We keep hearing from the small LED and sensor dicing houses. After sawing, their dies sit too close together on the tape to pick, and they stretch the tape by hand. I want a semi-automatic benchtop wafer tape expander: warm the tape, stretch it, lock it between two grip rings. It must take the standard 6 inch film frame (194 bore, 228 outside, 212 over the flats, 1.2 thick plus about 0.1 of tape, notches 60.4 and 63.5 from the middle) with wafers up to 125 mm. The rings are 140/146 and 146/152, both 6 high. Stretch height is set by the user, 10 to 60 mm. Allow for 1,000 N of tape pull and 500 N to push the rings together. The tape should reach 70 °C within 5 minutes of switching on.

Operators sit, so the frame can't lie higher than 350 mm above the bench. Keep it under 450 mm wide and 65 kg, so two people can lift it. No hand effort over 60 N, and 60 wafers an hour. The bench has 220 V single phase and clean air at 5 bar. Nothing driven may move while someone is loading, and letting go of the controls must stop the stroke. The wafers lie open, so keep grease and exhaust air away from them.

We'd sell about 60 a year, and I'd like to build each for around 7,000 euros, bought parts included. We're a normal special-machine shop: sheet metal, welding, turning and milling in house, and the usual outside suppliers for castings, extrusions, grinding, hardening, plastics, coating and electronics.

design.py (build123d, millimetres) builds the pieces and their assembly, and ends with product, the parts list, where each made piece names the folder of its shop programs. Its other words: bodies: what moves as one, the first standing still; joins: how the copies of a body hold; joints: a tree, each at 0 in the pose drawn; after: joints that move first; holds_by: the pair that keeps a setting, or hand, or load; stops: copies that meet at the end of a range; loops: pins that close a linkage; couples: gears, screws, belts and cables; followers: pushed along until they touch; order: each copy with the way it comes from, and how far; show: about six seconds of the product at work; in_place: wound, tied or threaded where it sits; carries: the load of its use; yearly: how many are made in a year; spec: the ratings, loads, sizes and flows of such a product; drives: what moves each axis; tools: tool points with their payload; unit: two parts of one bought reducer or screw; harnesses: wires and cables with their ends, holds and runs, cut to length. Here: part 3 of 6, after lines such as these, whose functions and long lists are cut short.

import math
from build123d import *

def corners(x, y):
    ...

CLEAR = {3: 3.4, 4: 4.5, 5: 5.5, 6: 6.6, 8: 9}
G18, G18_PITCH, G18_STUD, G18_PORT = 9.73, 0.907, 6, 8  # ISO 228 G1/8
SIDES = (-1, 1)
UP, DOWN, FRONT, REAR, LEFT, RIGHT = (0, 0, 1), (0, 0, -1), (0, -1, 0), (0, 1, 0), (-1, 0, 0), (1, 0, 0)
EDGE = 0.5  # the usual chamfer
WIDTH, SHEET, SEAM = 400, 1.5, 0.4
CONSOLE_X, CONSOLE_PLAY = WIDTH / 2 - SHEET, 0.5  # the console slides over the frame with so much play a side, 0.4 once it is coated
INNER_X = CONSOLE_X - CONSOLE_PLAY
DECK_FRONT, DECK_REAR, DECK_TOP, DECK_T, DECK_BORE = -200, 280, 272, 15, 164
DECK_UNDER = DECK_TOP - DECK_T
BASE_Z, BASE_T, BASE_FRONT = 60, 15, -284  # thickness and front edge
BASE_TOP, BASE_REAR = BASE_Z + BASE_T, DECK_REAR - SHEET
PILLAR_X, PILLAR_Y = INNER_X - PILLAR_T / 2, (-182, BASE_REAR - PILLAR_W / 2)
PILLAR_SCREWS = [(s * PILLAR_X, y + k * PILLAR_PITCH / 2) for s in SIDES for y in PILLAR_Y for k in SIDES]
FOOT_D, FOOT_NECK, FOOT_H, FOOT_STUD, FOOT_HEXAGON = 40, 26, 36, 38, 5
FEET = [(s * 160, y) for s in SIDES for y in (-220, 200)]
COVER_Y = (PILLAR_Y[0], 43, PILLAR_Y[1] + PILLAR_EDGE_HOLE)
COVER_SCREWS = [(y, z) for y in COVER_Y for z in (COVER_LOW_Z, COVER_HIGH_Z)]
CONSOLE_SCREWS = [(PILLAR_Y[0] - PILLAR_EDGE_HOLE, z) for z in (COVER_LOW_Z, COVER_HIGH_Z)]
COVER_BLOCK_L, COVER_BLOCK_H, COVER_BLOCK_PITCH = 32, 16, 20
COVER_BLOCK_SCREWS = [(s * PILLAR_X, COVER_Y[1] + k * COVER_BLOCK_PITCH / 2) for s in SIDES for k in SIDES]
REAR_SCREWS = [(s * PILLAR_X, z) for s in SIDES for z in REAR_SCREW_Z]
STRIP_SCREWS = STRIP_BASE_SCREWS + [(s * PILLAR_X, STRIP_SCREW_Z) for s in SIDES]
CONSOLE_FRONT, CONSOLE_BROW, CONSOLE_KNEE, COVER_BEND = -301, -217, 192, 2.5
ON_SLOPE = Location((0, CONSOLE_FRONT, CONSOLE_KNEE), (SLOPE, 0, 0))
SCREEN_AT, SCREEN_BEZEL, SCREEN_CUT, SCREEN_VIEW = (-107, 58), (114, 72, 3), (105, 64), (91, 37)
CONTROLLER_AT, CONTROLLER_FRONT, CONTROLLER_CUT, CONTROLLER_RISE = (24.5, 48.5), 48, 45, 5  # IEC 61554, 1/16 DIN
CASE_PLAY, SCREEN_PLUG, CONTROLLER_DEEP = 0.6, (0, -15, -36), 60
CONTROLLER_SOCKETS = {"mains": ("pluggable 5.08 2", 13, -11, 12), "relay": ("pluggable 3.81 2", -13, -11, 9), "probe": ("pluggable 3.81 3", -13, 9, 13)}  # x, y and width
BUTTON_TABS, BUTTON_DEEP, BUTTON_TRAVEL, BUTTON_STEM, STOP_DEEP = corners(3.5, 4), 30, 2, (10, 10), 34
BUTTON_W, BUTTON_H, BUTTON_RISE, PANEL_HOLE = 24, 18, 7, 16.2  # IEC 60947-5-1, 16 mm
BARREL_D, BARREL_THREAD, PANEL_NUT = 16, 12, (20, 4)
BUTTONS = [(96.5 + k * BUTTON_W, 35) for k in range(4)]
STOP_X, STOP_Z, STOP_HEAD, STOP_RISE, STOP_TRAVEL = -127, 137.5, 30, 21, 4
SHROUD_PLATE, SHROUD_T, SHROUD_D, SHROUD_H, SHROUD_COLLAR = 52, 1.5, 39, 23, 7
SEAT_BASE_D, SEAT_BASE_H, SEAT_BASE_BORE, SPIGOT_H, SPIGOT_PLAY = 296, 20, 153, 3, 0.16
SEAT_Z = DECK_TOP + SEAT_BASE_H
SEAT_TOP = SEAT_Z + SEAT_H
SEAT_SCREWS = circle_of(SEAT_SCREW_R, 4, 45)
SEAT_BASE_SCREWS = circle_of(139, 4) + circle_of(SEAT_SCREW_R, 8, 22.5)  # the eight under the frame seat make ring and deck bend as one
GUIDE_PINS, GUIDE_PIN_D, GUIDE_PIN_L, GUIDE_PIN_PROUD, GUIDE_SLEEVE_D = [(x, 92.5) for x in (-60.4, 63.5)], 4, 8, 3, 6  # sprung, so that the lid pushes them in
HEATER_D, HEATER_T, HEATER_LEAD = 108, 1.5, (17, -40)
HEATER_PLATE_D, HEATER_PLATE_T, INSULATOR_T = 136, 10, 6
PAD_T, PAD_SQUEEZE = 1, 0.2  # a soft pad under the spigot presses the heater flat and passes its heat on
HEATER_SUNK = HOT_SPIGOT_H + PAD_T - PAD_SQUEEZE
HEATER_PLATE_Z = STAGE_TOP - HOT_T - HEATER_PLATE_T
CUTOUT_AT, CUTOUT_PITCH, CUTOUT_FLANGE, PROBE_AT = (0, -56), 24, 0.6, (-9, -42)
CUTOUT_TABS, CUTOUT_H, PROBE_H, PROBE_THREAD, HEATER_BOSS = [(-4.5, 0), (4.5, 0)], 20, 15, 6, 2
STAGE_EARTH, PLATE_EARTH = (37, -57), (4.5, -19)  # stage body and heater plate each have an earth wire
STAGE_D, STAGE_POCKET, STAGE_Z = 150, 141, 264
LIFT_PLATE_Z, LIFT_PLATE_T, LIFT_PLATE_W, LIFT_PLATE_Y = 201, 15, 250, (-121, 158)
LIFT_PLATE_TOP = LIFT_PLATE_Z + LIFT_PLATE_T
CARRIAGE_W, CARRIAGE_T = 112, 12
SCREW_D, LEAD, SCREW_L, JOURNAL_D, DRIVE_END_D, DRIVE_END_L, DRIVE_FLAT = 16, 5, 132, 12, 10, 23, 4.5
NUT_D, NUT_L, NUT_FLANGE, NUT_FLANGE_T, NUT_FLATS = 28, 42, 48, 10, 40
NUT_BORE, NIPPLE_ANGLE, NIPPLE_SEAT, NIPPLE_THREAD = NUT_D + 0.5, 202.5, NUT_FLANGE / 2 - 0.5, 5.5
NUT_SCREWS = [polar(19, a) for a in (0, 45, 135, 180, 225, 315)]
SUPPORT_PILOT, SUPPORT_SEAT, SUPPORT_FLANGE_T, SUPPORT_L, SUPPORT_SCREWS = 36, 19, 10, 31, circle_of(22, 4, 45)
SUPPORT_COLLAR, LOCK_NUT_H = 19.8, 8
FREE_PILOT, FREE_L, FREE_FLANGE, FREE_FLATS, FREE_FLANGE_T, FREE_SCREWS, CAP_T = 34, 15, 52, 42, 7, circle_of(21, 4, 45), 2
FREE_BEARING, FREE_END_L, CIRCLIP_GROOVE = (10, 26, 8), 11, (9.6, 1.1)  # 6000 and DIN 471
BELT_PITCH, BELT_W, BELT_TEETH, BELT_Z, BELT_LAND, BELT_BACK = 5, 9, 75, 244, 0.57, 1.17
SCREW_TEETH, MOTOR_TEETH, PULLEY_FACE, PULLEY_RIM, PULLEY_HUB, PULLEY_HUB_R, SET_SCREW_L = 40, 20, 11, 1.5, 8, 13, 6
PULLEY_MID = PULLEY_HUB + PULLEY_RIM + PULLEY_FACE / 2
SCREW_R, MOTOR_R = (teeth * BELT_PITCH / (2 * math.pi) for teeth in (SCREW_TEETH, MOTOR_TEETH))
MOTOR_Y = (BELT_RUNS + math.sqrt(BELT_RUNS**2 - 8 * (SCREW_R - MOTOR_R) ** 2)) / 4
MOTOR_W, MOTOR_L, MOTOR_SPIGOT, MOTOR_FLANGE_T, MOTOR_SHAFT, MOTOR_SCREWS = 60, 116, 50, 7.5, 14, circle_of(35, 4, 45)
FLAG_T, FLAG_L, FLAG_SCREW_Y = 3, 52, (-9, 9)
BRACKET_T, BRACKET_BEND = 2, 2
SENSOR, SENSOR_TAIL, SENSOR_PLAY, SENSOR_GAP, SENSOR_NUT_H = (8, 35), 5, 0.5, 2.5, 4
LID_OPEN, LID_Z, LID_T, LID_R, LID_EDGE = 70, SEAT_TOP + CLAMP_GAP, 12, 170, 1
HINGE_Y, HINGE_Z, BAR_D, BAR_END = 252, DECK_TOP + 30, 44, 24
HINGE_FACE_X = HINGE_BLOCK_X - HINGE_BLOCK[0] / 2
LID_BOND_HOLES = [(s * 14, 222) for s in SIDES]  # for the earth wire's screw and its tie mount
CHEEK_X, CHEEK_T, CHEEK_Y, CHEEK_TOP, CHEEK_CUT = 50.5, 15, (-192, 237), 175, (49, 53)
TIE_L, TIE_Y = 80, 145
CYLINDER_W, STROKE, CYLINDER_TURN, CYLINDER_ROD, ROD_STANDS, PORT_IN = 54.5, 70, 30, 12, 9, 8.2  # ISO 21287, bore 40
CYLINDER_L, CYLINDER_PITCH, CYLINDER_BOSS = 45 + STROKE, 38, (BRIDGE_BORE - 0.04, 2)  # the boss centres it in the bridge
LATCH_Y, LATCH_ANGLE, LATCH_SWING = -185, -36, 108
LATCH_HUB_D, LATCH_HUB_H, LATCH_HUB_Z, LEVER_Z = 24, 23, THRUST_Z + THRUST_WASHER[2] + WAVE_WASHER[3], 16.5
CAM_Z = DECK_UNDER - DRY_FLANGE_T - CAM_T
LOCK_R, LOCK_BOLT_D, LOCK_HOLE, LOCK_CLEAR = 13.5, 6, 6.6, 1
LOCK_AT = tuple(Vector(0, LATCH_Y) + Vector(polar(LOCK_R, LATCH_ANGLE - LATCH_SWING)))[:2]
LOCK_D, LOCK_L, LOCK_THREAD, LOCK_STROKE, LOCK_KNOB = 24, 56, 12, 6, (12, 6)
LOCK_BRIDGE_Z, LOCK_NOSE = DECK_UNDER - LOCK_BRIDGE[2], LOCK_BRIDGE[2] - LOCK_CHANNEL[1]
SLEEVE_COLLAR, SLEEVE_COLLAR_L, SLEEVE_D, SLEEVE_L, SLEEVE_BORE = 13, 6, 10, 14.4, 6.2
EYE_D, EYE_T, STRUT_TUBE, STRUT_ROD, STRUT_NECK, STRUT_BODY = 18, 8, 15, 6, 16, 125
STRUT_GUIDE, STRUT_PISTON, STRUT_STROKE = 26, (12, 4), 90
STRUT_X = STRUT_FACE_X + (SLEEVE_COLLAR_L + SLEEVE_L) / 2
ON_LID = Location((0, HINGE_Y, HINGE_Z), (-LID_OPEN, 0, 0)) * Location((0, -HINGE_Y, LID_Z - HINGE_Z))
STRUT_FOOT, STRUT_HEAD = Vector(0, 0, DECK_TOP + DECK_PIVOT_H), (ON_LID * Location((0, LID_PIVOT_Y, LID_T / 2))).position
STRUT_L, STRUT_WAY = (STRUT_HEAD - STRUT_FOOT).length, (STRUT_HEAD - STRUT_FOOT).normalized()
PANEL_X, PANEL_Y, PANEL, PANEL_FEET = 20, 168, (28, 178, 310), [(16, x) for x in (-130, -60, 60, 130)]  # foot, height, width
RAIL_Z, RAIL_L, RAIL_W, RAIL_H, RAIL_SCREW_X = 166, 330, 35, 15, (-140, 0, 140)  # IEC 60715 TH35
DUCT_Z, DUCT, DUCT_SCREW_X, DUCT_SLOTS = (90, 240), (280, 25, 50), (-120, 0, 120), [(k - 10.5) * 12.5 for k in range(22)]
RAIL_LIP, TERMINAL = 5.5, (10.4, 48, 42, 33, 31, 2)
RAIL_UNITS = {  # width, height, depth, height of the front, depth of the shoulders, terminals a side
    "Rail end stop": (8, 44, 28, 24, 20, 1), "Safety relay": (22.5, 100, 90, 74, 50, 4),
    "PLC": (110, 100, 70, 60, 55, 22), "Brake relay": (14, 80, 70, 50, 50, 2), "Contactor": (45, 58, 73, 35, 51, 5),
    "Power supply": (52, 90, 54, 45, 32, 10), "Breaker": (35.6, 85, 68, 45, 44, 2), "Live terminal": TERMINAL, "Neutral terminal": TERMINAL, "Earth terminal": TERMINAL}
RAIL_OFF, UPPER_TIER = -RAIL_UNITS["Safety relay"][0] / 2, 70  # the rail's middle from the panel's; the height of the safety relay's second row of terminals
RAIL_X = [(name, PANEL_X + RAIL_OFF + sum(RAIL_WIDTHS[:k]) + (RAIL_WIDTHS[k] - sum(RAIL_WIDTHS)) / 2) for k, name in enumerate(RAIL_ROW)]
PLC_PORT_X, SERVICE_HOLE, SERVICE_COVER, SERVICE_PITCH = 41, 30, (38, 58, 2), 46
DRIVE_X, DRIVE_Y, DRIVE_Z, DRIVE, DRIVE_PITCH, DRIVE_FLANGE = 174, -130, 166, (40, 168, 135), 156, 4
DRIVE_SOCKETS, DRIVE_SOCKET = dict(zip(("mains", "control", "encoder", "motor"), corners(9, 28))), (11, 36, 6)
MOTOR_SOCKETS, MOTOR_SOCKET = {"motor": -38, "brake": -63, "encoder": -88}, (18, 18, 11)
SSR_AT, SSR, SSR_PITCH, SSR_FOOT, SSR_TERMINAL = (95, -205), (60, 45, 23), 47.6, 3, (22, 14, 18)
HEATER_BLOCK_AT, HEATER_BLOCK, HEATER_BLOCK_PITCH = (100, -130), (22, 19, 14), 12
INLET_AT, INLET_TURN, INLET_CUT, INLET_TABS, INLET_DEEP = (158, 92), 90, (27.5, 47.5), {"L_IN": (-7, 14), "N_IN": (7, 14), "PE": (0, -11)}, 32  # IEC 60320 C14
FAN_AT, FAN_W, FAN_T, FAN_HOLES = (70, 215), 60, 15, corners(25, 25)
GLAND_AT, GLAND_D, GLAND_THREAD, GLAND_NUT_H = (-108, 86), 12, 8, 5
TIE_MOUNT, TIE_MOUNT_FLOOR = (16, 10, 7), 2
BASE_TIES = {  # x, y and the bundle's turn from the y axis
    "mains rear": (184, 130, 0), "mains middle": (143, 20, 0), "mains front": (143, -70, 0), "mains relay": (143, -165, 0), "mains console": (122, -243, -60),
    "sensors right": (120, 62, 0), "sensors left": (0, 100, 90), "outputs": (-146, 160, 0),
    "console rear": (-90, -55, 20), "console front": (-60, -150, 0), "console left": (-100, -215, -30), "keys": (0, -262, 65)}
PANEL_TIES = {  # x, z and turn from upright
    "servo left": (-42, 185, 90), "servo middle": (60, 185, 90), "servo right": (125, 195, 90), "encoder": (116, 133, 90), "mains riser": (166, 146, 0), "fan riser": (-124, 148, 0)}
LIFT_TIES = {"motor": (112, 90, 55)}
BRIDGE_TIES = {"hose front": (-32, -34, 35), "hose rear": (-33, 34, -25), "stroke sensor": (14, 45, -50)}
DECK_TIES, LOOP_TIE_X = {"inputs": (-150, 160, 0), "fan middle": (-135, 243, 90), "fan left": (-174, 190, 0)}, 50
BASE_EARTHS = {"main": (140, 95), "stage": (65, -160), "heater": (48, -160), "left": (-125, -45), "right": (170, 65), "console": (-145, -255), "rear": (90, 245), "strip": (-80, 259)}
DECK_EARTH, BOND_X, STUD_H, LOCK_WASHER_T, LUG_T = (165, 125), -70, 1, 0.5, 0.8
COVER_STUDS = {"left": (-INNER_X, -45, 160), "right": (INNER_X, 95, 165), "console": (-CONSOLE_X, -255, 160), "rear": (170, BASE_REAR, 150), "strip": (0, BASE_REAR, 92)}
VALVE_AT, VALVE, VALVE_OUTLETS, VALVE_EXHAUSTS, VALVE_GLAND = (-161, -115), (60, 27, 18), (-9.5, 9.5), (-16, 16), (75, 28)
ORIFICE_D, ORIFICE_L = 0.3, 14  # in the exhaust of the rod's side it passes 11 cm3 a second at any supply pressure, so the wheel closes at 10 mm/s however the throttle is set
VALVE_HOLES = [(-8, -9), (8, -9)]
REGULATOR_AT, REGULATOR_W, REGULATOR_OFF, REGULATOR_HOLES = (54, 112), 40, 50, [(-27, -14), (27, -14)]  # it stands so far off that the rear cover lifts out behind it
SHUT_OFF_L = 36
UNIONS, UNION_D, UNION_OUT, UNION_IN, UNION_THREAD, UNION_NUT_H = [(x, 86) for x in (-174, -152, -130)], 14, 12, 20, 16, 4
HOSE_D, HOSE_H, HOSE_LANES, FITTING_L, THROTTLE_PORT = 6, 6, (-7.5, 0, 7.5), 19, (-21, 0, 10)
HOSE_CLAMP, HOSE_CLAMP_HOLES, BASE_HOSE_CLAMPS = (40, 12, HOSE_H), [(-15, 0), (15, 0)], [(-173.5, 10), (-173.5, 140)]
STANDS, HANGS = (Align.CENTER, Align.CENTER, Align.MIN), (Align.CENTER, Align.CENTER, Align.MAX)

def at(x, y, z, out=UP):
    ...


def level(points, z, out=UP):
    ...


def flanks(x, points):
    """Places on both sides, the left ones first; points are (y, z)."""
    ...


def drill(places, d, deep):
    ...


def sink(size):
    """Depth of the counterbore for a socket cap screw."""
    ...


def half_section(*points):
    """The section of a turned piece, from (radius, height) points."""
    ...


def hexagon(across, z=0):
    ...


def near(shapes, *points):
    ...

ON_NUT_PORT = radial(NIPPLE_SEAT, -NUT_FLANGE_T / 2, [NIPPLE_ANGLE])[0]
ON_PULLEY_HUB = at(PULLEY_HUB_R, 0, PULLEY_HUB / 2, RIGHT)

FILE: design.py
def make_support_inner():
    with BuildPart() as inner:
        Cylinder(SUPPORT_COLLAR / 2, SUPPORT_L, align=HANGS)  # collars and inner rings
        drill([at(0, 0, 0)], JOURNAL_D, SUPPORT_L)
    return inner.part


def make_free_housing():
    with BuildPart() as housing:
        with Locations((0, 0, FREE_L / 2)):
            Cylinder(FREE_FLANGE / 2, FREE_FLANGE_T, align=HANGS)
            Box(FREE_FLATS, FREE_FLATS, FREE_FLANGE_T, align=HANGS, mode=Mode.INTERSECT)
        Cylinder(FREE_PILOT / 2, FREE_L)
        drill(level(FREE_SCREWS, FREE_L / 2), CLEAR[4], FREE_FLANGE_T)
        drill([at(0, 0, FREE_L / 2)], FREE_BEARING[1] + 0.06, FREE_L)
    return housing.part


def make_free_bearing():
    bore, d, wide = FREE_BEARING
    with BuildPart() as bearing:
        Cylinder(d / 2, wide)
        chamfer(bearing.edges().filter_by(GeomType.CIRCLE), 0.4)
        with Locations(*[(0, 0, s * wide / 2) for s in SIDES]):
            Torus((d + bore) / 4, 0.08 * (d - bore), mode=Mode.SUBTRACT)  # the shields
        Cylinder(bore / 2, wide, mode=Mode.SUBTRACT)
    return bearing.part


def make_circlip():
    inner, back, lug, gap, across = CIRCLIP_GROOVE[0] / 2, 1.8, 3.3, 2.4, 2.7
    with BuildPart() as ring:
        with BuildSketch() as flat:
            with Locations((0, 0.2 * back)):
                Circle(inner + 0.8 * back)
            with Locations(*[(s * across, -0.6 * inner) for s in SIDES]):
                Rectangle(3, inner + lug, align=(Align.CENTER, Align.MAX))
            Circle(inner + lug, mode=Mode.INTERSECT)
            Circle(inner, mode=Mode.SUBTRACT)
            Rectangle(gap, inner + 2 * lug, align=(Align.CENTER, Align.MAX), mode=Mode.SUBTRACT)
            fillet(flat.vertices(), 0.15 * back)
            with Locations(*[(s * across, -6) for s in SIDES]):
                Circle(0.75, mode=Mode.SUBTRACT)  # for the pliers
        extrude(amount=1)
    return ring.part


def make_ball_screw():
    journal = SUPPORT_L + LOCK_NUT_H
    with BuildPart() as screw:
        Cylinder(SCREW_D / 2, SCREW_L, align=HANGS)
        chamfer(screw.edges().sort_by(Axis.Z)[0], 0.8)
        Cylinder(FREE_BEARING[0] / 2, SCREW_L + FREE_END_L, align=HANGS)
        with Locations((0, 0, -SCREW_L - FREE_BEARING[2])):
            Cylinder(SCREW_D / 2, CIRCLIP_GROOVE[1], align=HANGS, mode=Mode.SUBTRACT)
            Cylinder(CIRCLIP_GROOVE[0] / 2, CIRCLIP_GROOVE[1], align=HANGS)
        Cylinder(JOURNAL_D / 2, journal, align=STANDS)
        Cylinder(DRIVE_END_D / 2, journal + DRIVE_END_L, align=STANDS)
        with Locations((DRIVE_FLAT, 0, journal + DRIVE_END_L)):
            Box(DRIVE_END_D, DRIVE_END_D, PULLEY_HUB + 2, align=(Align.MIN, Align.CENTER, Align.MAX), mode=Mode.SUBTRACT)
    return screw.part


def make_ball_nut():
    with BuildPart() as nut:
        Cylinder(NUT_FLANGE / 2, NUT_FLANGE_T, align=HANGS)
        Box(NUT_FLANGE, NUT_FLATS, NUT_FLANGE_T, align=HANGS, mode=Mode.INTERSECT)
        Cylinder(NUT_D / 2, NUT_L - NUT_FLANGE_T, align=STANDS)
        drill(level(NUT_SCREWS, 0), CLEAR[5], NUT_FLANGE_T)
        drill([ON_NUT_PORT * at(0, 0, 1)], 9, 1)
        drill([ON_NUT_PORT], 6, NIPPLE_THREAD + 0.5)
        drill([ON_NUT_PORT], 2.5, NIPPLE_SEAT)  # grease reaches the balls here
        drill([at(0, 0, NUT_L - NUT_FLANGE_T)], SCREW_D, NUT_L)
    return nut.part


def make_grease_nipple():  # DIN 71412 A
    with BuildPart() as nipple:
        revolve(half_section((0, -NIPPLE_THREAD), (3, -NIPPLE_THREAD), (3, 3), (2.3, 5), (3.25, 6.5), (3.25, 7), (2.2, 10), (0, 10)), Axis.Z)
        extrude(hexagon(7), 3)
        drill([at(0, 0, 10)], 2, 10 + NIPPLE_THREAD)
    return nipple.part


def make_servo_case():
    cover = 17
    with BuildPart() as case:
        Box(MOTOR_W, MOTOR_W, MOTOR_L - cover, align=HANGS)
        chamfer(case.edges().filter_by(Axis.Z), 3.5)
        drill(level(MOTOR_SCREWS, -MOTOR_FLANGE_T), 11, MOTOR_L)
        with Locations((0, 0, cover - MOTOR_L)):
            Cylinder(MOTOR_W / 2 - 2, cover, align=HANGS)  # encoder cover
        Cylinder(MOTOR_SPIGOT / 2, SPIGOT_H, align=STANDS)
        with Locations(*[(0, MOTOR_W / 2, z) for z in MOTOR_SOCKETS.values()]):
            Box(*MOTOR_SOCKET)
        drill(level(MOTOR_SCREWS, 0), CLEAR[5], MOTOR_FLANGE_T)
        drill([at(0, 0, SPIGOT_H)], MOTOR_SHAFT + 0.2, 0.8 * MOTOR_L)
    return case.part


def make_servo_shaft():
    with BuildPart() as shaft:
        with Locations((0, 0, 30)):
            Cylinder(MOTOR_SHAFT / 2, 30 + 0.75 * MOTOR_L, align=HANGS)
        with Locations((0, MOTOR_SHAFT / 2 - 0.5, 19)):
            Box(5, 5, 18)  # key
    return shaft.part

def make_pulley(teeth, bore, keyed):
    r, phase = teeth * BELT_PITCH / (2 * math.pi) - BELT_LAND, 180 / teeth if keyed else 0
    with BuildPart() as pulley:
        with BuildSketch(Plane.XY.offset(PULLEY_MID)):
            Circle(r)
            with PolarLocations(r, teeth, phase):
                SlotOverall(4.4, 3.2, mode=Mode.SUBTRACT)
        extrude(amount=PULLEY_FACE / 2, both=True)
        with Locations(*[(0, 0, PULLEY_MID + s * (PULLEY_FACE + PULLEY_RIM) / 2) for s in SIDES]):
            Cylinder(r + 2.5, PULLEY_RIM)
        Cylinder(PULLEY_HUB_R, PULLEY_HUB, align=STANDS)
        drill([at(0, 0, 0, DOWN)], bore, 2 * PULLEY_MID)
        drill([ON_PULLEY_HUB], 4, PULLEY_HUB_R)
        if keyed:
            with Locations((0, bore / 2, 0)):
                Box(5, 4.6, 2 * PULLEY_MID, align=STANDS, mode=Mode.SUBTRACT)
    return pulley.part


BELT_LEAN = math.asin((SCREW_R - MOTOR_R) / MOTOR_Y)
BELT_WRAP, BELT_RUN = SCREW_R * (math.pi / 2 + BELT_LEAN), MOTOR_Y * math.cos(BELT_LEAN)


def on_belt(s, h):
    """The point that lies s along the belt, either way from the front of the screw's pulley, and h outside the pitch line."""
    straight = min(max(abs(s) - BELT_WRAP, 0), BELT_RUN) / BELT_RUN
    turn = min(abs(s), BELT_WRAP) / SCREW_R + max(abs(s) - BELT_WRAP - BELT_RUN, 0) / MOTOR_R
    r = SCREW_R + straight * (MOTOR_R - SCREW_R) + h
    return math.copysign(r, s) * math.sin(turn), straight * MOTOR_Y - r * math.cos(turn)


def make_belt():
    tooth = [(-1.55, 0), (-1.35, 1), (-0.6, 1.9), (0.6, 1.9), (1.35, 1), (1.55, 0)]
    back = [on_belt(s, BELT_BACK) for s in (-BELT_WRAP, 0, BELT_WRAP, BELT_WRAP + BELT_RUN, BELT_TEETH * BELT_PITCH / 2, -BELT_WRAP - BELT_RUN)]
    with BuildPart() as belt:
        with BuildSketch():
            with BuildLine():
                ThreePointArc(*back[:3])
                Line(*back[2:4])
                ThreePointArc(*back[3:])
                Line(back[-1], back[0])
            make_face()
            Polygon(*[on_belt((k - BELT_TEETH // 2) * BELT_PITCH + u, -BELT_LAND - deep) for k in range(BELT_TEETH) for u, deep in tooth], align=None, mode=Mode.SUBTRACT)
        extrude(amount=BELT_W / 2, both=True)
    return belt.part


def make_strut_rod():
    root, piston = EYE_D / 2 - 2, STRUT_L - STRUT_NECK - STRUT_BODY + STRUT_GUIDE
    with BuildPart() as rod:
        Cylinder(EYE_D / 2, EYE_T)
        fillet(rod.edges().filter_by(GeomType.CIRCLE), 1.5)
        with Locations(at(root, 0, 0, RIGHT)):
            Cylinder(STRUT_ROD / 2, piston - root, align=STANDS)
            Cone(STRUT_ROD / 2 + 2, STRUT_ROD / 2 + 1, 10, align=STANDS)
        with Locations(at(piston, 0, 0, RIGHT)):
            Cylinder(STRUT_PISTON[0] / 2, STRUT_PISTON[1], align=STANDS)
        drill([at(0, 0, EYE_T / 2)], SLEEVE_D + 0.1, EYE_T)
    return rod.part


def make_strut_tube():
    with BuildPart() as tube:
        with Locations(at(-STRUT_NECK, 0, 0, RIGHT)):
            Cylinder(STRUT_TUBE / 2, STRUT_BODY, align=HANGS)
        fillet(tube.edges().filter_by(GeomType.CIRCLE), 1.2)
        with Locations(at(28 - STRUT_NECK - STRUT_BODY, 0, 0, RIGHT)):
            Torus(STRUT_TUBE / 2 + 0.7, 1.5, mode=Mode.SUBTRACT)  # the crimp that holds the rod's guide
        drill([at(-STRUT_NECK - STRUT_BODY, 0, 0, LEFT)], STRUT_ROD + 0.1, STRUT_GUIDE)
        drill([at(STRUT_GUIDE - STRUT_NECK - STRUT_BODY, 0, 0, LEFT)], STRUT_PISTON[0] + 0.1, STRUT_PISTON[1] + STRUT_STROKE)
    return tube.part


def make_strut_eye():
    with BuildPart() as eye:
        Cylinder(EYE_D / 2, EYE_T)
        fillet(eye.edges().filter_by(GeomType.CIRCLE), 1.5)
        with Locations(at(-STRUT_NECK, 0, 0, RIGHT)):
            Cone(STRUT_TUBE / 2 - 1.5, STRUT_ROD / 2 + 2, STRUT_NECK - EYE_D / 2 + 2, align=STANDS)
        drill([at(0, 0, EYE_T / 2)], SLEEVE_D + 0.1, EYE_T)
    return eye.part


# Bought: air set
GROOVE_D, GROOVE_Y, STROKE_SENSOR_L, STROKE_SENSOR_HEAD = 4, CYLINDER_W / 2 - 1.5, 97, (8, 9, 14)
STROKE_SENSOR_LEAD = at(0, CYLINDER_W / 2 - GROOVE_Y + STROKE_SENSOR_HEAD[1], STROKE_SENSOR_L - STROKE_SENSOR_HEAD[2] / 2, REAR)
CYLINDER_PORTS = [at(0, -CYLINDER_W / 2, z, FRONT) for z in (PORT_IN, CYLINDER_L - PORT_IN)]
CYLINDER_HOLES = corners(CYLINDER_PITCH / 2, CYLINDER_PITCH / 2)
PISTON_D, PISTON_T, CYLINDER_CAP, PORT_THREAD, CYLINDER_THREAD, ROD_THREAD = 40, 13, 18, 7.5, 12, 12


def make_cylinder_body():
    with BuildPart() as body:
        Box(CYLINDER_W, CYLINDER_W, CYLINDER_L, align=STANDS)
        fillet(body.edges().filter_by(Axis.Z), 9)
        Cylinder(CYLINDER_BOSS[0] / 2, CYLINDER_BOSS[1], align=HANGS)
        drill(level(CYLINDER_HOLES, 0, DOWN), 5.1, CYLINDER_L)
        drill(level(CYLINDER_HOLES, 0, DOWN), 6, CYLINDER_THREAD)
        drill([at(0, 0, CYLINDER_CAP)], CYLINDER_ROD + 0.1, CYLINDER_CAP + CYLINDER_BOSS[1])
        drill([at(0, 0, CYLINDER_CAP, DOWN)], PISTON_D + 0.1, STROKE + PISTON_T)
        drill([at(0, GROOVE_Y, 0, DOWN)], GROOVE_D, CYLINDER_L)  # sensor groove
        drill(CYLINDER_PORTS, G18, PORT_THREAD)
        drill(CYLINDER_PORTS, 4, 14)
        drill([at(0, -16, PORT_IN, DOWN)], 3, CYLINDER_L - 2 * PORT_IN)  # passages to both sides of the piston
    return body.part


def make_cylinder_rod():
    with BuildPart() as rod:
        with Locations((0, 0, CYLINDER_CAP + STROKE)):
            Cylinder(PISTON_D / 2, PISTON_T, align=STANDS)
            Cylinder(CYLINDER_ROD / 2, CYLINDER_CAP + STROKE + ROD_STANDS, align=HANGS)
        with Locations(*[(s * 7, 0, -ROD_STANDS) for s in SIDES]):
            Box(4, CYLINDER_ROD, 7, align=STANDS, mode=Mode.SUBTRACT)  # spanner flats
        drill([at(0, 0, -ROD_STANDS, DOWN)], 8, ROD_THREAD)
    return rod.part


def make_throttle():
    port = at(*THROTTLE_PORT, LEFT)
    with BuildPart() as throttle:
        Cylinder(6.5, 22, align=STANDS)
        fillet(throttle.edges().sort_by(Axis.Z)[-1], 4)
        Cylinder(G18 / 2, G18_STUD, align=HANGS)
        with Locations(port):
            Cylinder(5.5, -THROTTLE_PORT[0], align=HANGS)
        drill([at(0, 0, 22)], 4.5, 1)
        with Locations((0, 0, 21)):
            Box(4, 0.8, 2, mode=Mode.SUBTRACT)  # the needle's slot
        drill([port], HOSE_D + 0.2, 16)
        drill([port], 3, -THROTTLE_PORT[0])
        drill([at(0, 0, -G18_STUD, DOWN)], 4, 19)
    return throttle.part


def make_air_fitting():
    with BuildPart() as fitting:
        extrude(hexagon(13), 5)
        Cylinder(5.9, 16.5, align=STANDS)
        Cylinder(5, FITTING_L, align=STANDS)
        Cylinder(G18 / 2, G18_STUD, align=HANGS)
        drill([at(0, 0, FITTING_L)], HOSE_D + 0.2, 17)
        drill([at(0, 0, FITTING_L)], 4.5, FITTING_L + G18_STUD)
    return fitting.part


def make_bulkhead_union():
    with BuildPart() as union:
        extrude(hexagon(17), 5)
        Cylinder(6, UNION_OUT, align=STANDS)
        Cylinder(UNION_D / 2, UNION_THREAD, align=HANGS)
        Cylinder(6, UNION_IN, align=HANGS)
        drill([at(0, 0, UNION_OUT), at(0, 0, -UNION_IN, DOWN)], HOSE_D + 0.2, 15)
        drill([at(0, 0, UNION_OUT)], 4.5, UNION_OUT + UNION_IN)
    return union.part


def make_silencer():
    with BuildPart() as silencer:
        extrude(hexagon(12), 4)
        Cone(5.5, 4, 17, align=STANDS)
        Cylinder(G18 / 2, G18_STUD, align=HANGS)
        drill([at(0, 0, -G18_STUD, DOWN)], 5, 20)
    return silencer.part


def make_orifice():
    with BuildPart() as orifice:
        extrude(hexagon(13), ORIFICE_L)
        Cylinder(G18 / 2, G18_STUD, align=HANGS)
        drill([at(0, 0, ORIFICE_L)], G18, G18_PORT)
        drill([at(0, 0, ORIFICE_L)], ORIFICE_D, ORIFICE_L)
        drill([at(0, 0, -G18_STUD, DOWN)], 5, G18_STUD + ORIFICE_L - G18_PORT - 1)
    return orifice.part


VALVE_PORTS = [at(x, s * VALVE[1] / 2, VALVE[2] / 2, (0, s, 0)) for s, row in ((1, VALVE_OUTLETS), (-1, (0, *VALVE_EXHAUSTS))) for x in row]
REGULATOR_PORTS = flanks(REGULATOR_W / 2, [(0, REGULATOR_OFF)])


def make_valve_body():
    with BuildPart() as body:
        Box(*VALVE, align=STANDS)
        with Locations((-VALVE[0] / 2, 0, VALVE[2] / 2)):
            Box(5, 26, 17.4, align=(Align.MAX, Align.CENTER, Align.CENTER))  # the spring's cover
        fillet(body.edges().filter_by(Axis.X), 1)
        drill(level(VALVE_HOLES, VALVE[2]), 3.3, VALVE[2])
        drill(VALVE_PORTS, G18, G18_PORT)
        drill(VALVE_PORTS, 4, VALVE[1] / 2)
        for a, b in ((VALVE_OUTLETS[0], 0), (VALVE_OUTLETS[1], VALVE_EXHAUSTS[1])):  # the unpowered spool lifts the wheel and vents the room over the piston
            drill([at(b + 2.5, 0, VALVE[2] / 2, RIGHT)], 6, b - a + 5)
    return body.part


def make_valve_coil():
    with BuildPart() as coil:
        with Locations((VALVE[0] / 2, 0, VALVE[2] / 2)):
            Box(38, 26, 17.5, align=(Align.MIN, Align.CENTER, Align.CENTER))  # pilot and coil
            with Locations((25, 26)):
                Box(25, 26, 16)  # plug
            chamfer(coil.edges().filter_by(Axis.Y), 0.8)
        with Locations(at(*VALVE_GLAND, VALVE[2] / 2, RIGHT), at(VALVE_GLAND[0] - 2, 0, VALVE[2] / 2, RIGHT)):
            Cylinder(6.5, 8, align=HANGS)  # gland and coil nut
    return coil.part


def make_regulator():
    gauge, dial, bowl, knob, upright = 36, REGULATOR_OFF + 38, 76, 60, at(0, 0, REGULATOR_OFF, FRONT)
    with BuildPart() as unit:
        with Locations((0, REGULATOR_HOLES[0][1])):
            Box(66, 20, BRACKET_T, align=STANDS)
            Box(30, 12, REGULATOR_OFF, align=STANDS)
        with Locations((0, 0, REGULATOR_OFF)):
            Box(REGULATOR_W, REGULATOR_W, REGULATOR_W)
            Cylinder(gauge / 2, dial - REGULATOR_OFF, align=STANDS)
        drill([at(0, 0, dial)], gauge - 4, 1.5)
        with Locations((0, 0, dial - 1.5)):
            with PolarLocations(gauge / 2 - 5, 11, -45, 270, endpoint=True):
                Box(3, 0.6, 0.6, mode=Mode.SUBTRACT)  # one tick a bar
            Box(1, gauge / 2 - 7, 1, align=(Align.CENTER, Align.MIN, Align.MIN))  # pointer
            Cylinder(2, 1, align=STANDS)
        with Locations(upright):
            Cylinder(17, bowl, align=STANDS)
        fillet(unit.edges().sort_by(Axis.Y)[0], 10)
        with Locations(upright):
            Cylinder(5, bowl + 12, align=STANDS)  # drain
            Cylinder(12, knob, align=HANGS)
        with Locations(upright * at(0, 0, -knob)):
            Cylinder(14, 24, align=STANDS)
            with PolarLocations(15, 12):
                Cylinder(2, 24, align=STANDS, mode=Mode.SUBTRACT)  # the knob's flutes
        drill(level(REGULATOR_HOLES, BRACKET_T), CLEAR[4], BRACKET_T)
        drill(REGULATOR_PORTS, G18, G18_PORT)
        drill(REGULATOR_PORTS[:1], 5, REGULATOR_W)
    return unit.part


def make_shut_off_valve():  # its sleeve, slid toward the supply, shuts the air off and vents the machine
    with BuildPart() as valve:
        Cylinder(6, SHUT_OFF_L, align=STANDS)
        Cylinder(G18 / 2, G18_STUD, align=HANGS)
        extrude(hexagon(14), 4)
        extrude(hexagon(14, SHUT_OFF_L), -9)
        revolve(half_section((0, 4), (9, 4), (10, 5), (10, 8), (9, 9), (9, 16), (10, 17), (10, 20), (9, 21), (0, 21)), Axis.Z)
        drill([at(0, 0, SHUT_OFF_L)], G18, G18_PORT)
        drill([at(0, 0, SHUT_OFF_L)], 4.5, SHUT_OFF_L + G18_STUD)
    return valve.part


# Bought: heating, sensors and controls
def make_heater():
    with BuildPart() as heater:
        Cylinder(HEATER_D / 2, HEATER_T, align=HANGS)
        with Locations(HEATER_LEAD):
            Cylinder(5, HEATER_PLATE_T - HEATER_SUNK + HEATER_BOSS, align=HANGS)  # the leads' ceramic boss
    return heater.part


def make_gap_pad():
    with BuildPart() as pad:
        Cylinder(HEATER_D / 2, PAD_T, align=STANDS)
    return pad.part


def make_cutout():
    with BuildPart() as cutout:
        with BuildSketch():
            SlotOverall(CUTOUT_PITCH + 8, 8)
        extrude(amount=CUTOUT_FLANGE)
        Cylinder(8.5, 4.5, align=STANDS)
        Cylinder(7.5, 11, align=STANDS)
        with Locations(*level(CUTOUT_TABS, CUTOUT_H)):
            Box(0.8, 6.3, 9, align=HANGS)
        drill([at(s * CUTOUT_PITCH / 2, 0, CUTOUT_FLANGE) for s in SIDES], CLEAR[3], CUTOUT_FLANGE)
    return cutout.part


def make_thermocouple():
    with BuildPart() as probe:
        extrude(hexagon(10), 5)
        Cylinder(3, PROBE_THREAD, align=HANGS)
        Cylinder(2.5, PROBE_H, align=STANDS)
    return probe.part


def make_stroke_sensor():
    with BuildPart() as sensor:
        Cylinder(GROOVE_D / 2, STROKE_SENSOR_L, align=STANDS)
        with Locations(STROKE_SENSOR_LEAD.position):
            Box(*STROKE_SENSOR_HEAD, align=(Align.CENTER, Align.MAX, Align.CENTER))
    return sensor.part


def make_sensor(d, length):
    with BuildPart() as sensor:
        Cylinder(d / 2, length, align=HANGS)
        Cylinder(d / 2 - 1.5, length + SENSOR_TAIL, align=HANGS)
    return sensor.part


LOCK_LEAD = at(-LOCK_D / 2 - 5, 0, 8 - LOCK_L, LEFT)


def make_lock_body():
    with BuildPart() as body:
        Cylinder(LOCK_D / 2, LOCK_L, align=HANGS)
        chamfer(body.edges().sort_by(Axis.Z)[0], 1)
        with GridLocations(0, LOCK_D, 1, 2):
            Box(LOCK_D, 2, 10, align=HANGS, mode=Mode.SUBTRACT)  # spanner flats
        Cylinder(LOCK_THREAD / 2, LOCK_NOSE, align=STANDS)
        with Locations(LOCK_LEAD):
            Cylinder(4, 7, align=HANGS)
        drill([at(0, 0, LOCK_NOSE)], LOCK_BOLT_D + 0.05, LOCK_NOSE + LOCK_L)
    return body.part


def make_lock_bolt():  # its knob frees the latch by hand, once a side cover is off
    tip, tail = CAM_Z - LOCK_CLEAR - LOCK_BRIDGE_Z, -LOCK_L - LOCK_STROKE
    with BuildPart() as bolt:
        with Locations((0, 0, tail)):
            Cylinder(LOCK_BOLT_D / 2, tip - tail, align=STANDS)
            Cylinder(LOCK_KNOB[0] / 2, LOCK_KNOB[1], align=HANGS)
        chamfer(bolt.edges().sort_by(Axis.Z)[-1], EDGE)
    return bolt.part


def pawls(cut, mode):
    """Where a clamp frame catches on the case that it draws against the console."""
    with Locations(*[(0, s * (cut - CASE_PLAY) / 2, -SHEET - 9) for s in SIDES]):
        Box(12, 1, 2, mode=mode)


def make_touch_panel():
    with BuildPart() as panel:
        Box(*SCREEN_BEZEL, align=STANDS)
        fillet(panel.edges().filter_by(Axis.Z), 1.5)
        Box(SCREEN_CUT[0] - CASE_PLAY, SCREEN_CUT[1] - CASE_PLAY, 28, align=HANGS)
        pawls(SCREEN_CUT[1], Mode.SUBTRACT)
        with Locations(SCREEN_PLUG):
            Box(24, 12, 8, align=STANDS)
        with Locations((0, 0, 1)):
            Box(*SCREEN_VIEW, SCREEN_BEZEL[2], align=STANDS, mode=Mode.SUBTRACT)
    return panel.part


def make_pane(w, h, t):
    with BuildPart() as pane:
        Box(w, h, t, align=STANDS)
    return pane.part


def make_panel_clamp(w, h):
    with BuildPart() as clamp:
        with Locations((0, 0, -SHEET)):
            Box(w + 8, h + 8, 10, align=HANGS)
            Box(w - CASE_PLAY, h - CASE_PLAY, 10, align=HANGS, mode=Mode.SUBTRACT)
        pawls(h, Mode.ADD)
    return clamp.part


DISPLAY, DISPLAY_Y = (38, 26, 1), 3.5
LENS = (BUTTON_W - 3.5, BUTTON_H - 2.5, 3)


def make_controller():
    with BuildPart() as case:
        Box(CONTROLLER_FRONT, CONTROLLER_FRONT, CONTROLLER_RISE, align=STANDS)
        fillet(case.edges().filter_by(Axis.Z), 3)
        fillet(case.edges().group_by(Axis.Z)[-1], 1.2)
        Box(CONTROLLER_CUT - CASE_PLAY, CONTROLLER_CUT - CASE_PLAY, CONTROLLER_DEEP, align=HANGS)
        pawls(CONTROLLER_CUT, Mode.SUBTRACT)
        with Locations((0, DISPLAY_Y, CONTROLLER_RISE)):
            Box(*DISPLAY, align=HANGS, mode=Mode.SUBTRACT)
        with Locations((0, -16, CONTROLLER_RISE)):
            with GridLocations(8, 0, 5, 1):
                Box(6, 6, 0.4, align=STANDS)  # keys
        for _, x, y, wide in CONTROLLER_SOCKETS.values():
            with Locations((x, y, -CONTROLLER_DEEP)):
                Box(wide, 8, 6, align=STANDS, mode=Mode.SUBTRACT)  # for its plug-in terminals
    return case.part


def make_button_body():
    with BuildPart() as body:
        Box(BUTTON_W - 0.1, BUTTON_H, BUTTON_RISE - 0.5, align=STANDS)
        Cylinder(BARREL_D / 2, BUTTON_DEEP - 6, align=HANGS)
        with Locations((0, 0, BUTTON_RISE)):
            Box(LENS[0] + 0.2, LENS[1] + 0.2, LENS[2] + BUTTON_TRAVEL, align=HANGS, mode=Mode.SUBTRACT)
        drill([at(0, 0, BUTTON_RISE - LENS[2] - BUTTON_TRAVEL)], BUTTON_STEM[0] + 0.1, BUTTON_STEM[1] + 1)
        with Locations(*level(BUTTON_TABS, -BUTTON_DEEP)):
            Box(2.8, 0.5, 6, align=STANDS)  # contact and lamp
    return body.part


def make_lens():
    with BuildPart() as lens:
        Box(*LENS, align=STANDS)
        chamfer(lens.edges().group_by(Axis.Z)[-1], 0.3)
        Cylinder(BUTTON_STEM[0] / 2, BUTTON_STEM[1], align=HANGS)
    return lens.part


def make_stop_body():
    with BuildPart() as body:
        Cylinder(STOP_HEAD / 2 + 1, 5, align=STANDS)
        Cylinder(BARREL_D / 2, STOP_DEEP - 6, align=HANGS)
        drill([at(0, 0, 5)], 13.2, 4 + STOP_TRAVEL)
        with Locations(*level(BUTTON_TABS, -STOP_DEEP)):
            Box(2.8, 0.5, 6, align=STANDS)  # two opening contacts
    return body.part


def make_stop_head():
    with BuildPart() as head:
        with Locations((0, 0, STOP_RISE)):
            Cylinder(STOP_HEAD / 2, 11, align=HANGS)
            fillet(head.edges().sort_by(Axis.Z)[-1], 3.5)
            Cylinder(6.5, STOP_RISE - 1, align=HANGS)
            with PolarLocations(STOP_HEAD / 2 + 4.2, 8):
                Cylinder(5, 11, align=HANGS, mode=Mode.SUBTRACT)  # finger flutes
        drill([at(0, 0, STOP_RISE)], 17, 0.5)
    return head.part


def make_stop_shroud():
    with BuildPart() as shroud:
        Cylinder(SHROUD_D / 2, SHROUD_H, align=STANDS)
        with BuildSketch(Plane.YZ) as opening:
            Polygon((-SHROUD_D, SHROUD_COLLAR), (7, SHROUD_COLLAR), (8, SHROUD_H), (-SHROUD_D, SHROUD_H), align=None)
            fillet(near(opening.vertices(), (7, SHROUD_COLLAR)), 3)
        extrude(amount=SHROUD_D, both=True, mode=Mode.SUBTRACT)
        drill([at(0, 0, SHROUD_H)], SHROUD_D - 5, SHROUD_H)
        Cylinder(SHROUD_PLATE / 2, SHROUD_T, align=STANDS)
        drill([at(0, 0, SHROUD_T)], PANEL_HOLE, SHROUD_T)
    return shroud.part


def make_rail():
    with BuildPart() as rail:
        Box(RAIL_L, 27, RAIL_H, align=STANDS)
        with Locations((0, 0, RAIL_H)):
            Box(RAIL_L, RAIL_W, 1, align=HANGS)
            Box(RAIL_L, 25, RAIL_H - 1, align=HANGS, mode=Mode.SUBTRACT)
        drill([at(x + RAIL_OFF, 0, 1) for x in RAIL_SCREW_X], CLEAR[4], 1)
    return rail.part


def make_rail_unit(wide, high, deep, nose, shoulder, poles):
    """A unit whose lips take the rail's flanges; its back lies on z = 0."""
    with BuildPart() as unit:
        Box(wide, high, RAIL_LIP + shoulder, align=STANDS)
        Box(wide, nose, RAIL_LIP + deep, align=STANDS)
        with Locations((0, 0, RAIL_LIP)):
            Box(wide, RAIL_W - 3, RAIL_LIP, align=HANGS, mode=Mode.SUBTRACT)
            Box(wide, RAIL_W + 0.2, 1.2, align=HANGS, mode=Mode.SUBTRACT)
        with Locations((0, 0, RAIL_LIP + 0.55 * shoulder)):
            with GridLocations(wide / poles, high, poles, 2):
                Box(wide / poles / 2, 16, 8, mode=Mode.SUBTRACT)  # terminals
        with Locations((0, 0, RAIL_LIP + shoulder)):
            with GridLocations(wide / poles, high - 8, poles, 2):
                Cylinder(min(wide / poles - 1.5, 6) / 2, 4, align=HANGS, mode=Mode.SUBTRACT)  # wells of their screws
    return unit.part


def make_breaker():
    wide, _, deep, *_ = RAIL_UNITS["Breaker"]
    with BuildPart() as breaker:
        add(make_rail_unit(*RAIL_UNITS["Breaker"]))
        with Locations(Location((0, -4, RAIL_LIP + deep - 3), (-35, 0, 0))):
            with GridLocations(wide / 2, 0, 2, 1):
                Cylinder(7, 9, rotation=(0, 90, 0))
                Box(9, 4, 12, align=STANDS)
            with Locations((0, 0, 12)):
                Box(wide - 2, 5, 5)  # one bar throws both poles
    return breaker.part


def make_safety_relay():
    wide, _, deep, nose, _, poles = RAIL_UNITS["Safety relay"]
    with BuildPart() as relay:
        add(make_rail_unit(*RAIL_UNITS["Safety relay"]))
        with Locations((0, 0, RAIL_LIP + UPPER_TIER)):
            with GridLocations(wide / poles, nose, poles, 2):
                Box(wide / poles / 2, 16, 8, mode=Mode.SUBTRACT)  # terminals
        with Locations((0, 0, RAIL_LIP + deep)):
            with GridLocations(wide / poles, nose - 8, poles, 2):
                Cylinder(2, 4, align=HANGS, mode=Mode.SUBTRACT)  # wells of their screws
    return relay.part


def make_plc():
    _, _, deep, nose, *_ = RAIL_UNITS["PLC"]
    with BuildPart() as plc:
        add(make_rail_unit(*RAIL_UNITS["PLC"]))
        for s, count in zip(SIDES, (10, 14)):
            with Locations((0, s * (nose / 2 - 6), RAIL_LIP + deep)):
                with GridLocations(5, 0, count, 1):
                    Box(2.5, 2.5, 1, mode=Mode.SUBTRACT)  # a lamp for each output and input
        with Locations((PLC_PORT_X, 0, RAIL_LIP + deep)):
            Box(8.5, 8, 9, align=HANGS, mode=Mode.SUBTRACT)  # USB-B, for programming
    return plc.part


def make_duct():
    length, wide, deep = DUCT
    with BuildPart() as duct:
        Box(length, wide, deep, align=STANDS)
        with Locations((0, 0, SHEET)):
            Box(length, wide - 2 * SHEET, deep, align=STANDS, mode=Mode.SUBTRACT)
        with Locations(*[(x, 0, 8) for x in DUCT_SLOTS]):
            Box(6, wide, deep, align=STANDS, mode=Mode.SUBTRACT)
        with Locations(*[(0, s * wide / 2, deep - 3) for s in SIDES]):
            Box(length, 1, 2, mode=Mode.SUBTRACT)  # the cover catches here
        drill([at(x, 0, SHEET) for x in DUCT_SCREW_X], CLEAR[4], SHEET)
    return duct.part


def make_duct_cover():
    length, wide, _ = DUCT
    with BuildPart() as cover:
        with Locations((0, 0, 1)):
            Box(length, wide + 2, 5, align=HANGS)
        Box(length, wide, 2, align=HANGS, mode=Mode.SUBTRACT)
        Box(length, wide - 1, 4, align=HANGS, mode=Mode.SUBTRACT)
    return cover.part


def make_servo_drive():
    wide, high, deep = DRIVE
    with BuildPart() as drive:
        Box(wide, high, DRIVE_FLANGE, align=STANDS)
        Box(wide, high - 24, deep, align=STANDS)
        with Locations((wide / 2, 0, 28)):
            with Locations(*[(0, 0, 7 * k) for k in range(-2, 3)]):
                Box(24, high, 4, mode=Mode.SUBTRACT)  # cooling fins
        with Locations((0, 0, deep)):
            with Locations(*DRIVE_SOCKETS.values()):
                Box(*DRIVE_SOCKET, align=STANDS)
            with Locations((0, 64)):
                Box(wide - 8, 10, 2, mode=Mode.SUBTRACT)  # display
            with Locations((0, 54)):
                with GridLocations(8, 0, 4, 1):
                    Cylinder(2.5, 1, align=STANDS)  # keys
        drill([at(0, k * DRIVE_PITCH / 2, DRIVE_FLANGE) for k in SIDES], 5, DRIVE_FLANGE)
    return drive.part


def make_solid_state_relay():
    with BuildPart() as relay:
        Box(*SSR, align=STANDS)
        with Locations(*[(s * SSR[0] / 2, 0, SSR_FOOT) for s in SIDES]):
            Box(24, 11, SSR[2], align=STANDS, mode=Mode.SUBTRACT)
        drill([at(s * SSR_PITCH / 2, 0, SSR_FOOT) for s in SIDES], CLEAR[4], SSR_FOOT)
        with Locations(*level(corners(SSR[0] / 2, SSR_TERMINAL[1]), SSR_TERMINAL[2])):
            Box(28, 11, SSR[2], align=STANDS, mode=Mode.SUBTRACT)  # terminals
    return relay.part


def make_heater_block():
    with BuildPart() as block:
        Box(*HEATER_BLOCK, align=STANDS)
        fillet(block.edges().filter_by(Axis.Z), 2)
        drill([at(0, 0, HEATER_BLOCK[2])], CLEAR[3], HEATER_BLOCK[2])
        drill([at(s * HEATER_BLOCK_PITCH / 2, HEATER_BLOCK[1] / 2, 6, REAR) for s in SIDES], 4, HEATER_BLOCK[1])
        drill(level(corners(HEATER_BLOCK_PITCH / 2, 4.5), HEATER_BLOCK[2]), 4.5, 5)  # wells of the clamp screws
    return block.part


def make_inlet():
    with BuildPart() as inlet:
        Box(31, 51.5, 3, align=STANDS)
        Box(INLET_CUT[0] - 0.2, INLET_CUT[1] - 0.2, INLET_DEEP - 8, align=HANGS)
        with BuildSketch(Plane.XZ):  # snaps
            Polygon((-14.3, -SHEET), (-13.5, -7), (13.5, -7), (14.3, -SHEET), align=None)
        extrude(amount=5, both=True)
        with Locations((0, -13.5, 3)):
            Box(24, 16, 17, align=HANGS, mode=Mode.SUBTRACT)
        with Locations((-7, -15, 0), (7, -15, 0), (0, -11, 0)):
            Box(2, 4, 14, align=HANGS)  # pins
        with Locations((0, 14, 3)):
            Box(20, 13, 3.5, align=STANDS)  # rocker
        with Locations((0, 0.5, 3)):
            Box(24, 8, 0.6, align=STANDS)  # fuse drawer
        with Locations(*level(INLET_TABS.values(), -INLET_DEEP)):
            Box(0.8, 4.8, 8, align=STANDS)
    return inlet.part


def make_gland():
    with BuildPart() as gland:
        extrude(hexagon(15), 4)
        Cylinder(7, 19, align=STANDS)
        fillet(gland.edges().sort_by(Axis.Z)[-1], 3)
        extrude(hexagon(15, 7), 7)
        Cylinder(GLAND_D / 2, GLAND_THREAD, align=HANGS)
        drill([at(0, 0, 19)], HOSE_D, 27)
    return gland.part


def make_tie_mount():
    with BuildPart() as mount:
        Box(*TIE_MOUNT, align=STANDS)
        drill([at(0, 0, TIE_MOUNT[2])], 8, TIE_MOUNT[2] - TIE_MOUNT_FLOOR)
        drill([at(0, 0, TIE_MOUNT[2])], CLEAR[4], TIE_MOUNT[2])
        with Locations((0, 0, TIE_MOUNT[2] - 2)):
            Box(TIE_MOUNT[0], 5, 1.5, mode=Mode.SUBTRACT)  # the tie passes over the screw's head
    return mount.part


def make_weld_stud():
    with BuildPart() as stud:
        Cylinder(2.75, STUD_H, align=STANDS)
        Cylinder(2, 10, align=STANDS)
    return stud.part


def make_fan_frame():
    with BuildPart() as frame:
        Box(FAN_W, FAN_W, FAN_T, align=STANDS)
        fillet(frame.edges().filter_by(Axis.Z), 4)
        drill([at(0, 0, FAN_T)], FAN_W - 3, FAN_T)
        with PolarLocations(0, 2, 0, 180):
            Box(FAN_W - 1, 3, 2.5, align=STANDS)
        Cylinder(13, 2.5, align=STANDS)
        Cylinder(4, FAN_T - 4, align=STANDS)
        drill(level(FAN_HOLES, FAN_T), 4.3, FAN_T)
    return frame.part


def make_fan_rotor():
    with BuildPart() as rotor:
        with Locations((0, 0, 8.5)):
            Cylinder(13, 11)
            with PolarLocations(19, 7):
                Box(16, 12, 0.8, rotation=(45, 0, 0))
        drill([at(0, 0, 3, DOWN)], 8.1, FAN_T - 7)
    return rotor.part


ON_LATCH = Location((0, LATCH_Y, LATCH_HUB_Z), (0, 0, LATCH_ANGLE))
ON_HINGE_BAR = ON_LID * at(0, HINGE_Y, HINGE_Z - LID_Z)
HINGE_FACES = [Plane((s * HINGE_FACE_X, HINGE_Y, HINGE_Z), x_dir=(0, -s, 0), z_dir=(-s, 0, 0)).location for s in SIDES]
ON_CYLINDER = ON_LID * Location((0, 0, CHEEK_TOP), (0, 0, CYLINDER_TURN))
ON_STROKE_SENSOR = ON_CYLINDER * at(0, GROOVE_Y, CYLINDER_CAP + (STROKE + PISTON_T - STROKE_SENSOR_L) / 2)
ON_MOTOR_PLATE = at(0, MOTOR_Y, LIFT_PLATE_TOP)
ON_MOTOR = ON_MOTOR_PLATE * Rot(0, 0, -90)
ON_MOTOR_PULLEY = Location((0, MOTOR_Y, BELT_Z - PULLEY_MID), (0, 0, -90))
ON_SCREW_PULLEY = at(0, 0, BELT_Z + PULLEY_MID, DOWN)
ON_STOP = at(STOP_X, CONSOLE_FRONT - SHROUD_T, STOP_Z, FRONT)
ON_VALVE = at(*VALVE_AT, BASE_TOP)
ON_ORIFICE = ON_VALVE * VALVE_PORTS[3]
ON_LOCK = at(*LOCK_AT, LOCK_BRIDGE_Z)
ON_REGULATOR = at(REGULATOR_AT[0], DECK_REAR, REGULATOR_AT[1], REAR)
ON_SHUT_OFF = ON_REGULATOR * REGULATOR_PORTS[0]
HOSE_CLAMPS = [ON_LID * at(0, TIE_Y, CHEEK_TOP), *level(BASE_HOSE_CLAMPS, BASE_TOP)]
ON_FAN = at(FAN_AT[0], BASE_REAR, FAN_AT[1], FRONT)
ON_DRIVE = at(DRIVE_X, DRIVE_Y, DRIVE_Z, REAR)
ON_INLET = at(INLET_AT[0], DECK_REAR, INLET_AT[1], REAR) * Rot(0, 0, INLET_TURN)

TIES = {
    "lid bond": ON_LID * at(*LID_BOND_HOLES[0], LID_T),
    **{name: ON_LID * Location((x, y, CHEEK_TOP), (0, 0, turn)) for name, (x, y, turn) in BRIDGE_TIES.items()},
    **{name: Location((x, y, BASE_TOP), (0, 0, turn)) for name, (x, y, turn) in BASE_TIES.items()},
    **{name: at(x, PANEL_Y - BRACKET_T, z, FRONT) * Rot(0, 0, turn) for name, (x, z, turn) in PANEL_TIES.items()},
    **{name: at(x, y, DECK_UNDER, DOWN) * Rot(0, 0, turn) for name, (x, y, turn) in DECK_TIES.items()},
    **{name: at(x, y, LIFT_PLATE_Z, DOWN) * Rot(0, 0, -turn) for name, (x, y, turn) in LIFT_TIES.items()},
    "stage loop": at(LOOP_TIE_X, LIFT_PLATE_Y[0], LIFT_PLATE_Z + LIFT_PLATE_T / 2, FRONT),
}
EARTHS = {
    "lid": ON_LID * at(*LID_BOND_HOLES[1], LID_T),
    **{name: at(x, y, BASE_TOP) for name, (x, y) in BASE_EARTHS.items()},
    "deck": at(*DECK_EARTH, DECK_UNDER, DOWN),
    "deck edge": at(BOND_X, DECK_REAR, DECK_UNDER + DECK_T / 2, REAR),
    "stage body": at(*STAGE_EARTH, STAGE_Z, DOWN),
    "heater plate": at(*PLATE_EARTH, HEATER_PLATE_Z, DOWN),
}
STUDS = {name: at(*point, out) for (name, point), out in zip(COVER_STUDS.items(), (RIGHT, LEFT, RIGHT, FRONT, FRONT))}
STRUT_PIVOTS = [(p.Y, p.Z) for p in (STRUT_FOOT, STRUT_HEAD)]
FLAG_FACE_X = CARRIAGE_W / 2 + FLAG_T
WASHER_T = {5: 1, 6: 1.6}


def on(frame, places):
    return [frame * place for place in places]


def on_rail(name):
    return [at(x, PANEL_Y + RAIL_H - RAIL_LIP, RAIL_Z, REAR) for unit, x in RAIL_X if unit == name]


def on_rear(points, y, out):
    return [at(x, y, z, out) for x, z in points]


def along_struts(point):
    return [Plane((s * STRUT_X, point.Y, point.Z), x_dir=STRUT_WAY, z_dir=RIGHT).location for s in SIDES]


# Where the copies of each repeated piece stand
PLACES = {
    "Foot": level(FEET, 0),
    "Foot stud": level(FEET, FOOT_H),
    "Foot nut": level(FEET, BASE_Z, DOWN),
    "Front pillar": [at(s * PILLAR_X, PILLAR_Y[0], BASE_TOP) for s in SIDES],
    "Rear pillar": [at(s * PILLAR_X, PILLAR_Y[1], BASE_TOP) for s in SIDES],
    "Base screw": level(PILLAR_SCREWS, BASE_Z + sink(5), DOWN),
    "Deck screw": level(PILLAR_SCREWS, DECK_TOP - sink(5)),
    "Cover block": [at(s * PILLAR_X, COVER_Y[1], DECK_UNDER) for s in SIDES],
    "Cover block screw": level(COVER_BLOCK_SCREWS, DECK_UNDER - COVER_BLOCK_H, DOWN),
    "Side cover": [at(s * (INNER_X + SHEET / 2), 0, 0) for s in SIDES],
    "Side cover screw": flanks(INNER_X + SHEET, COVER_SCREWS),
    "Rear cover screw": on_rear(REAR_SCREWS, DECK_REAR, REAR),
    "Rear strip screw": on_rear(STRIP_SCREWS, DECK_REAR, REAR),
    "Console side": [at(s * (CONSOLE_X + SHEET / 2), 0, 0) for s in SIDES],
    "Console screw": flanks(WIDTH / 2, CONSOLE_SCREWS),
    "Button body": on(ON_SLOPE, level(BUTTONS, 0)),
    "Green lens": on(ON_SLOPE, level(BUTTONS[1:3], BUTTON_RISE - LENS[2])),
    "Button nut": on(ON_SLOPE, level(BUTTONS, -SHEET, DOWN)),
    "Seat base screw": level(SEAT_BASE_SCREWS, SEAT_Z - sink(5)),
    "Frame seat screw": level(SEAT_SCREWS, SEAT_TOP - sink(5)),
    "Guide pin": level(GUIDE_PINS, SEAT_TOP + GUIDE_PIN_PROUD, DOWN),
    "Guide pin sleeve": level(GUIDE_PINS, SEAT_TOP),
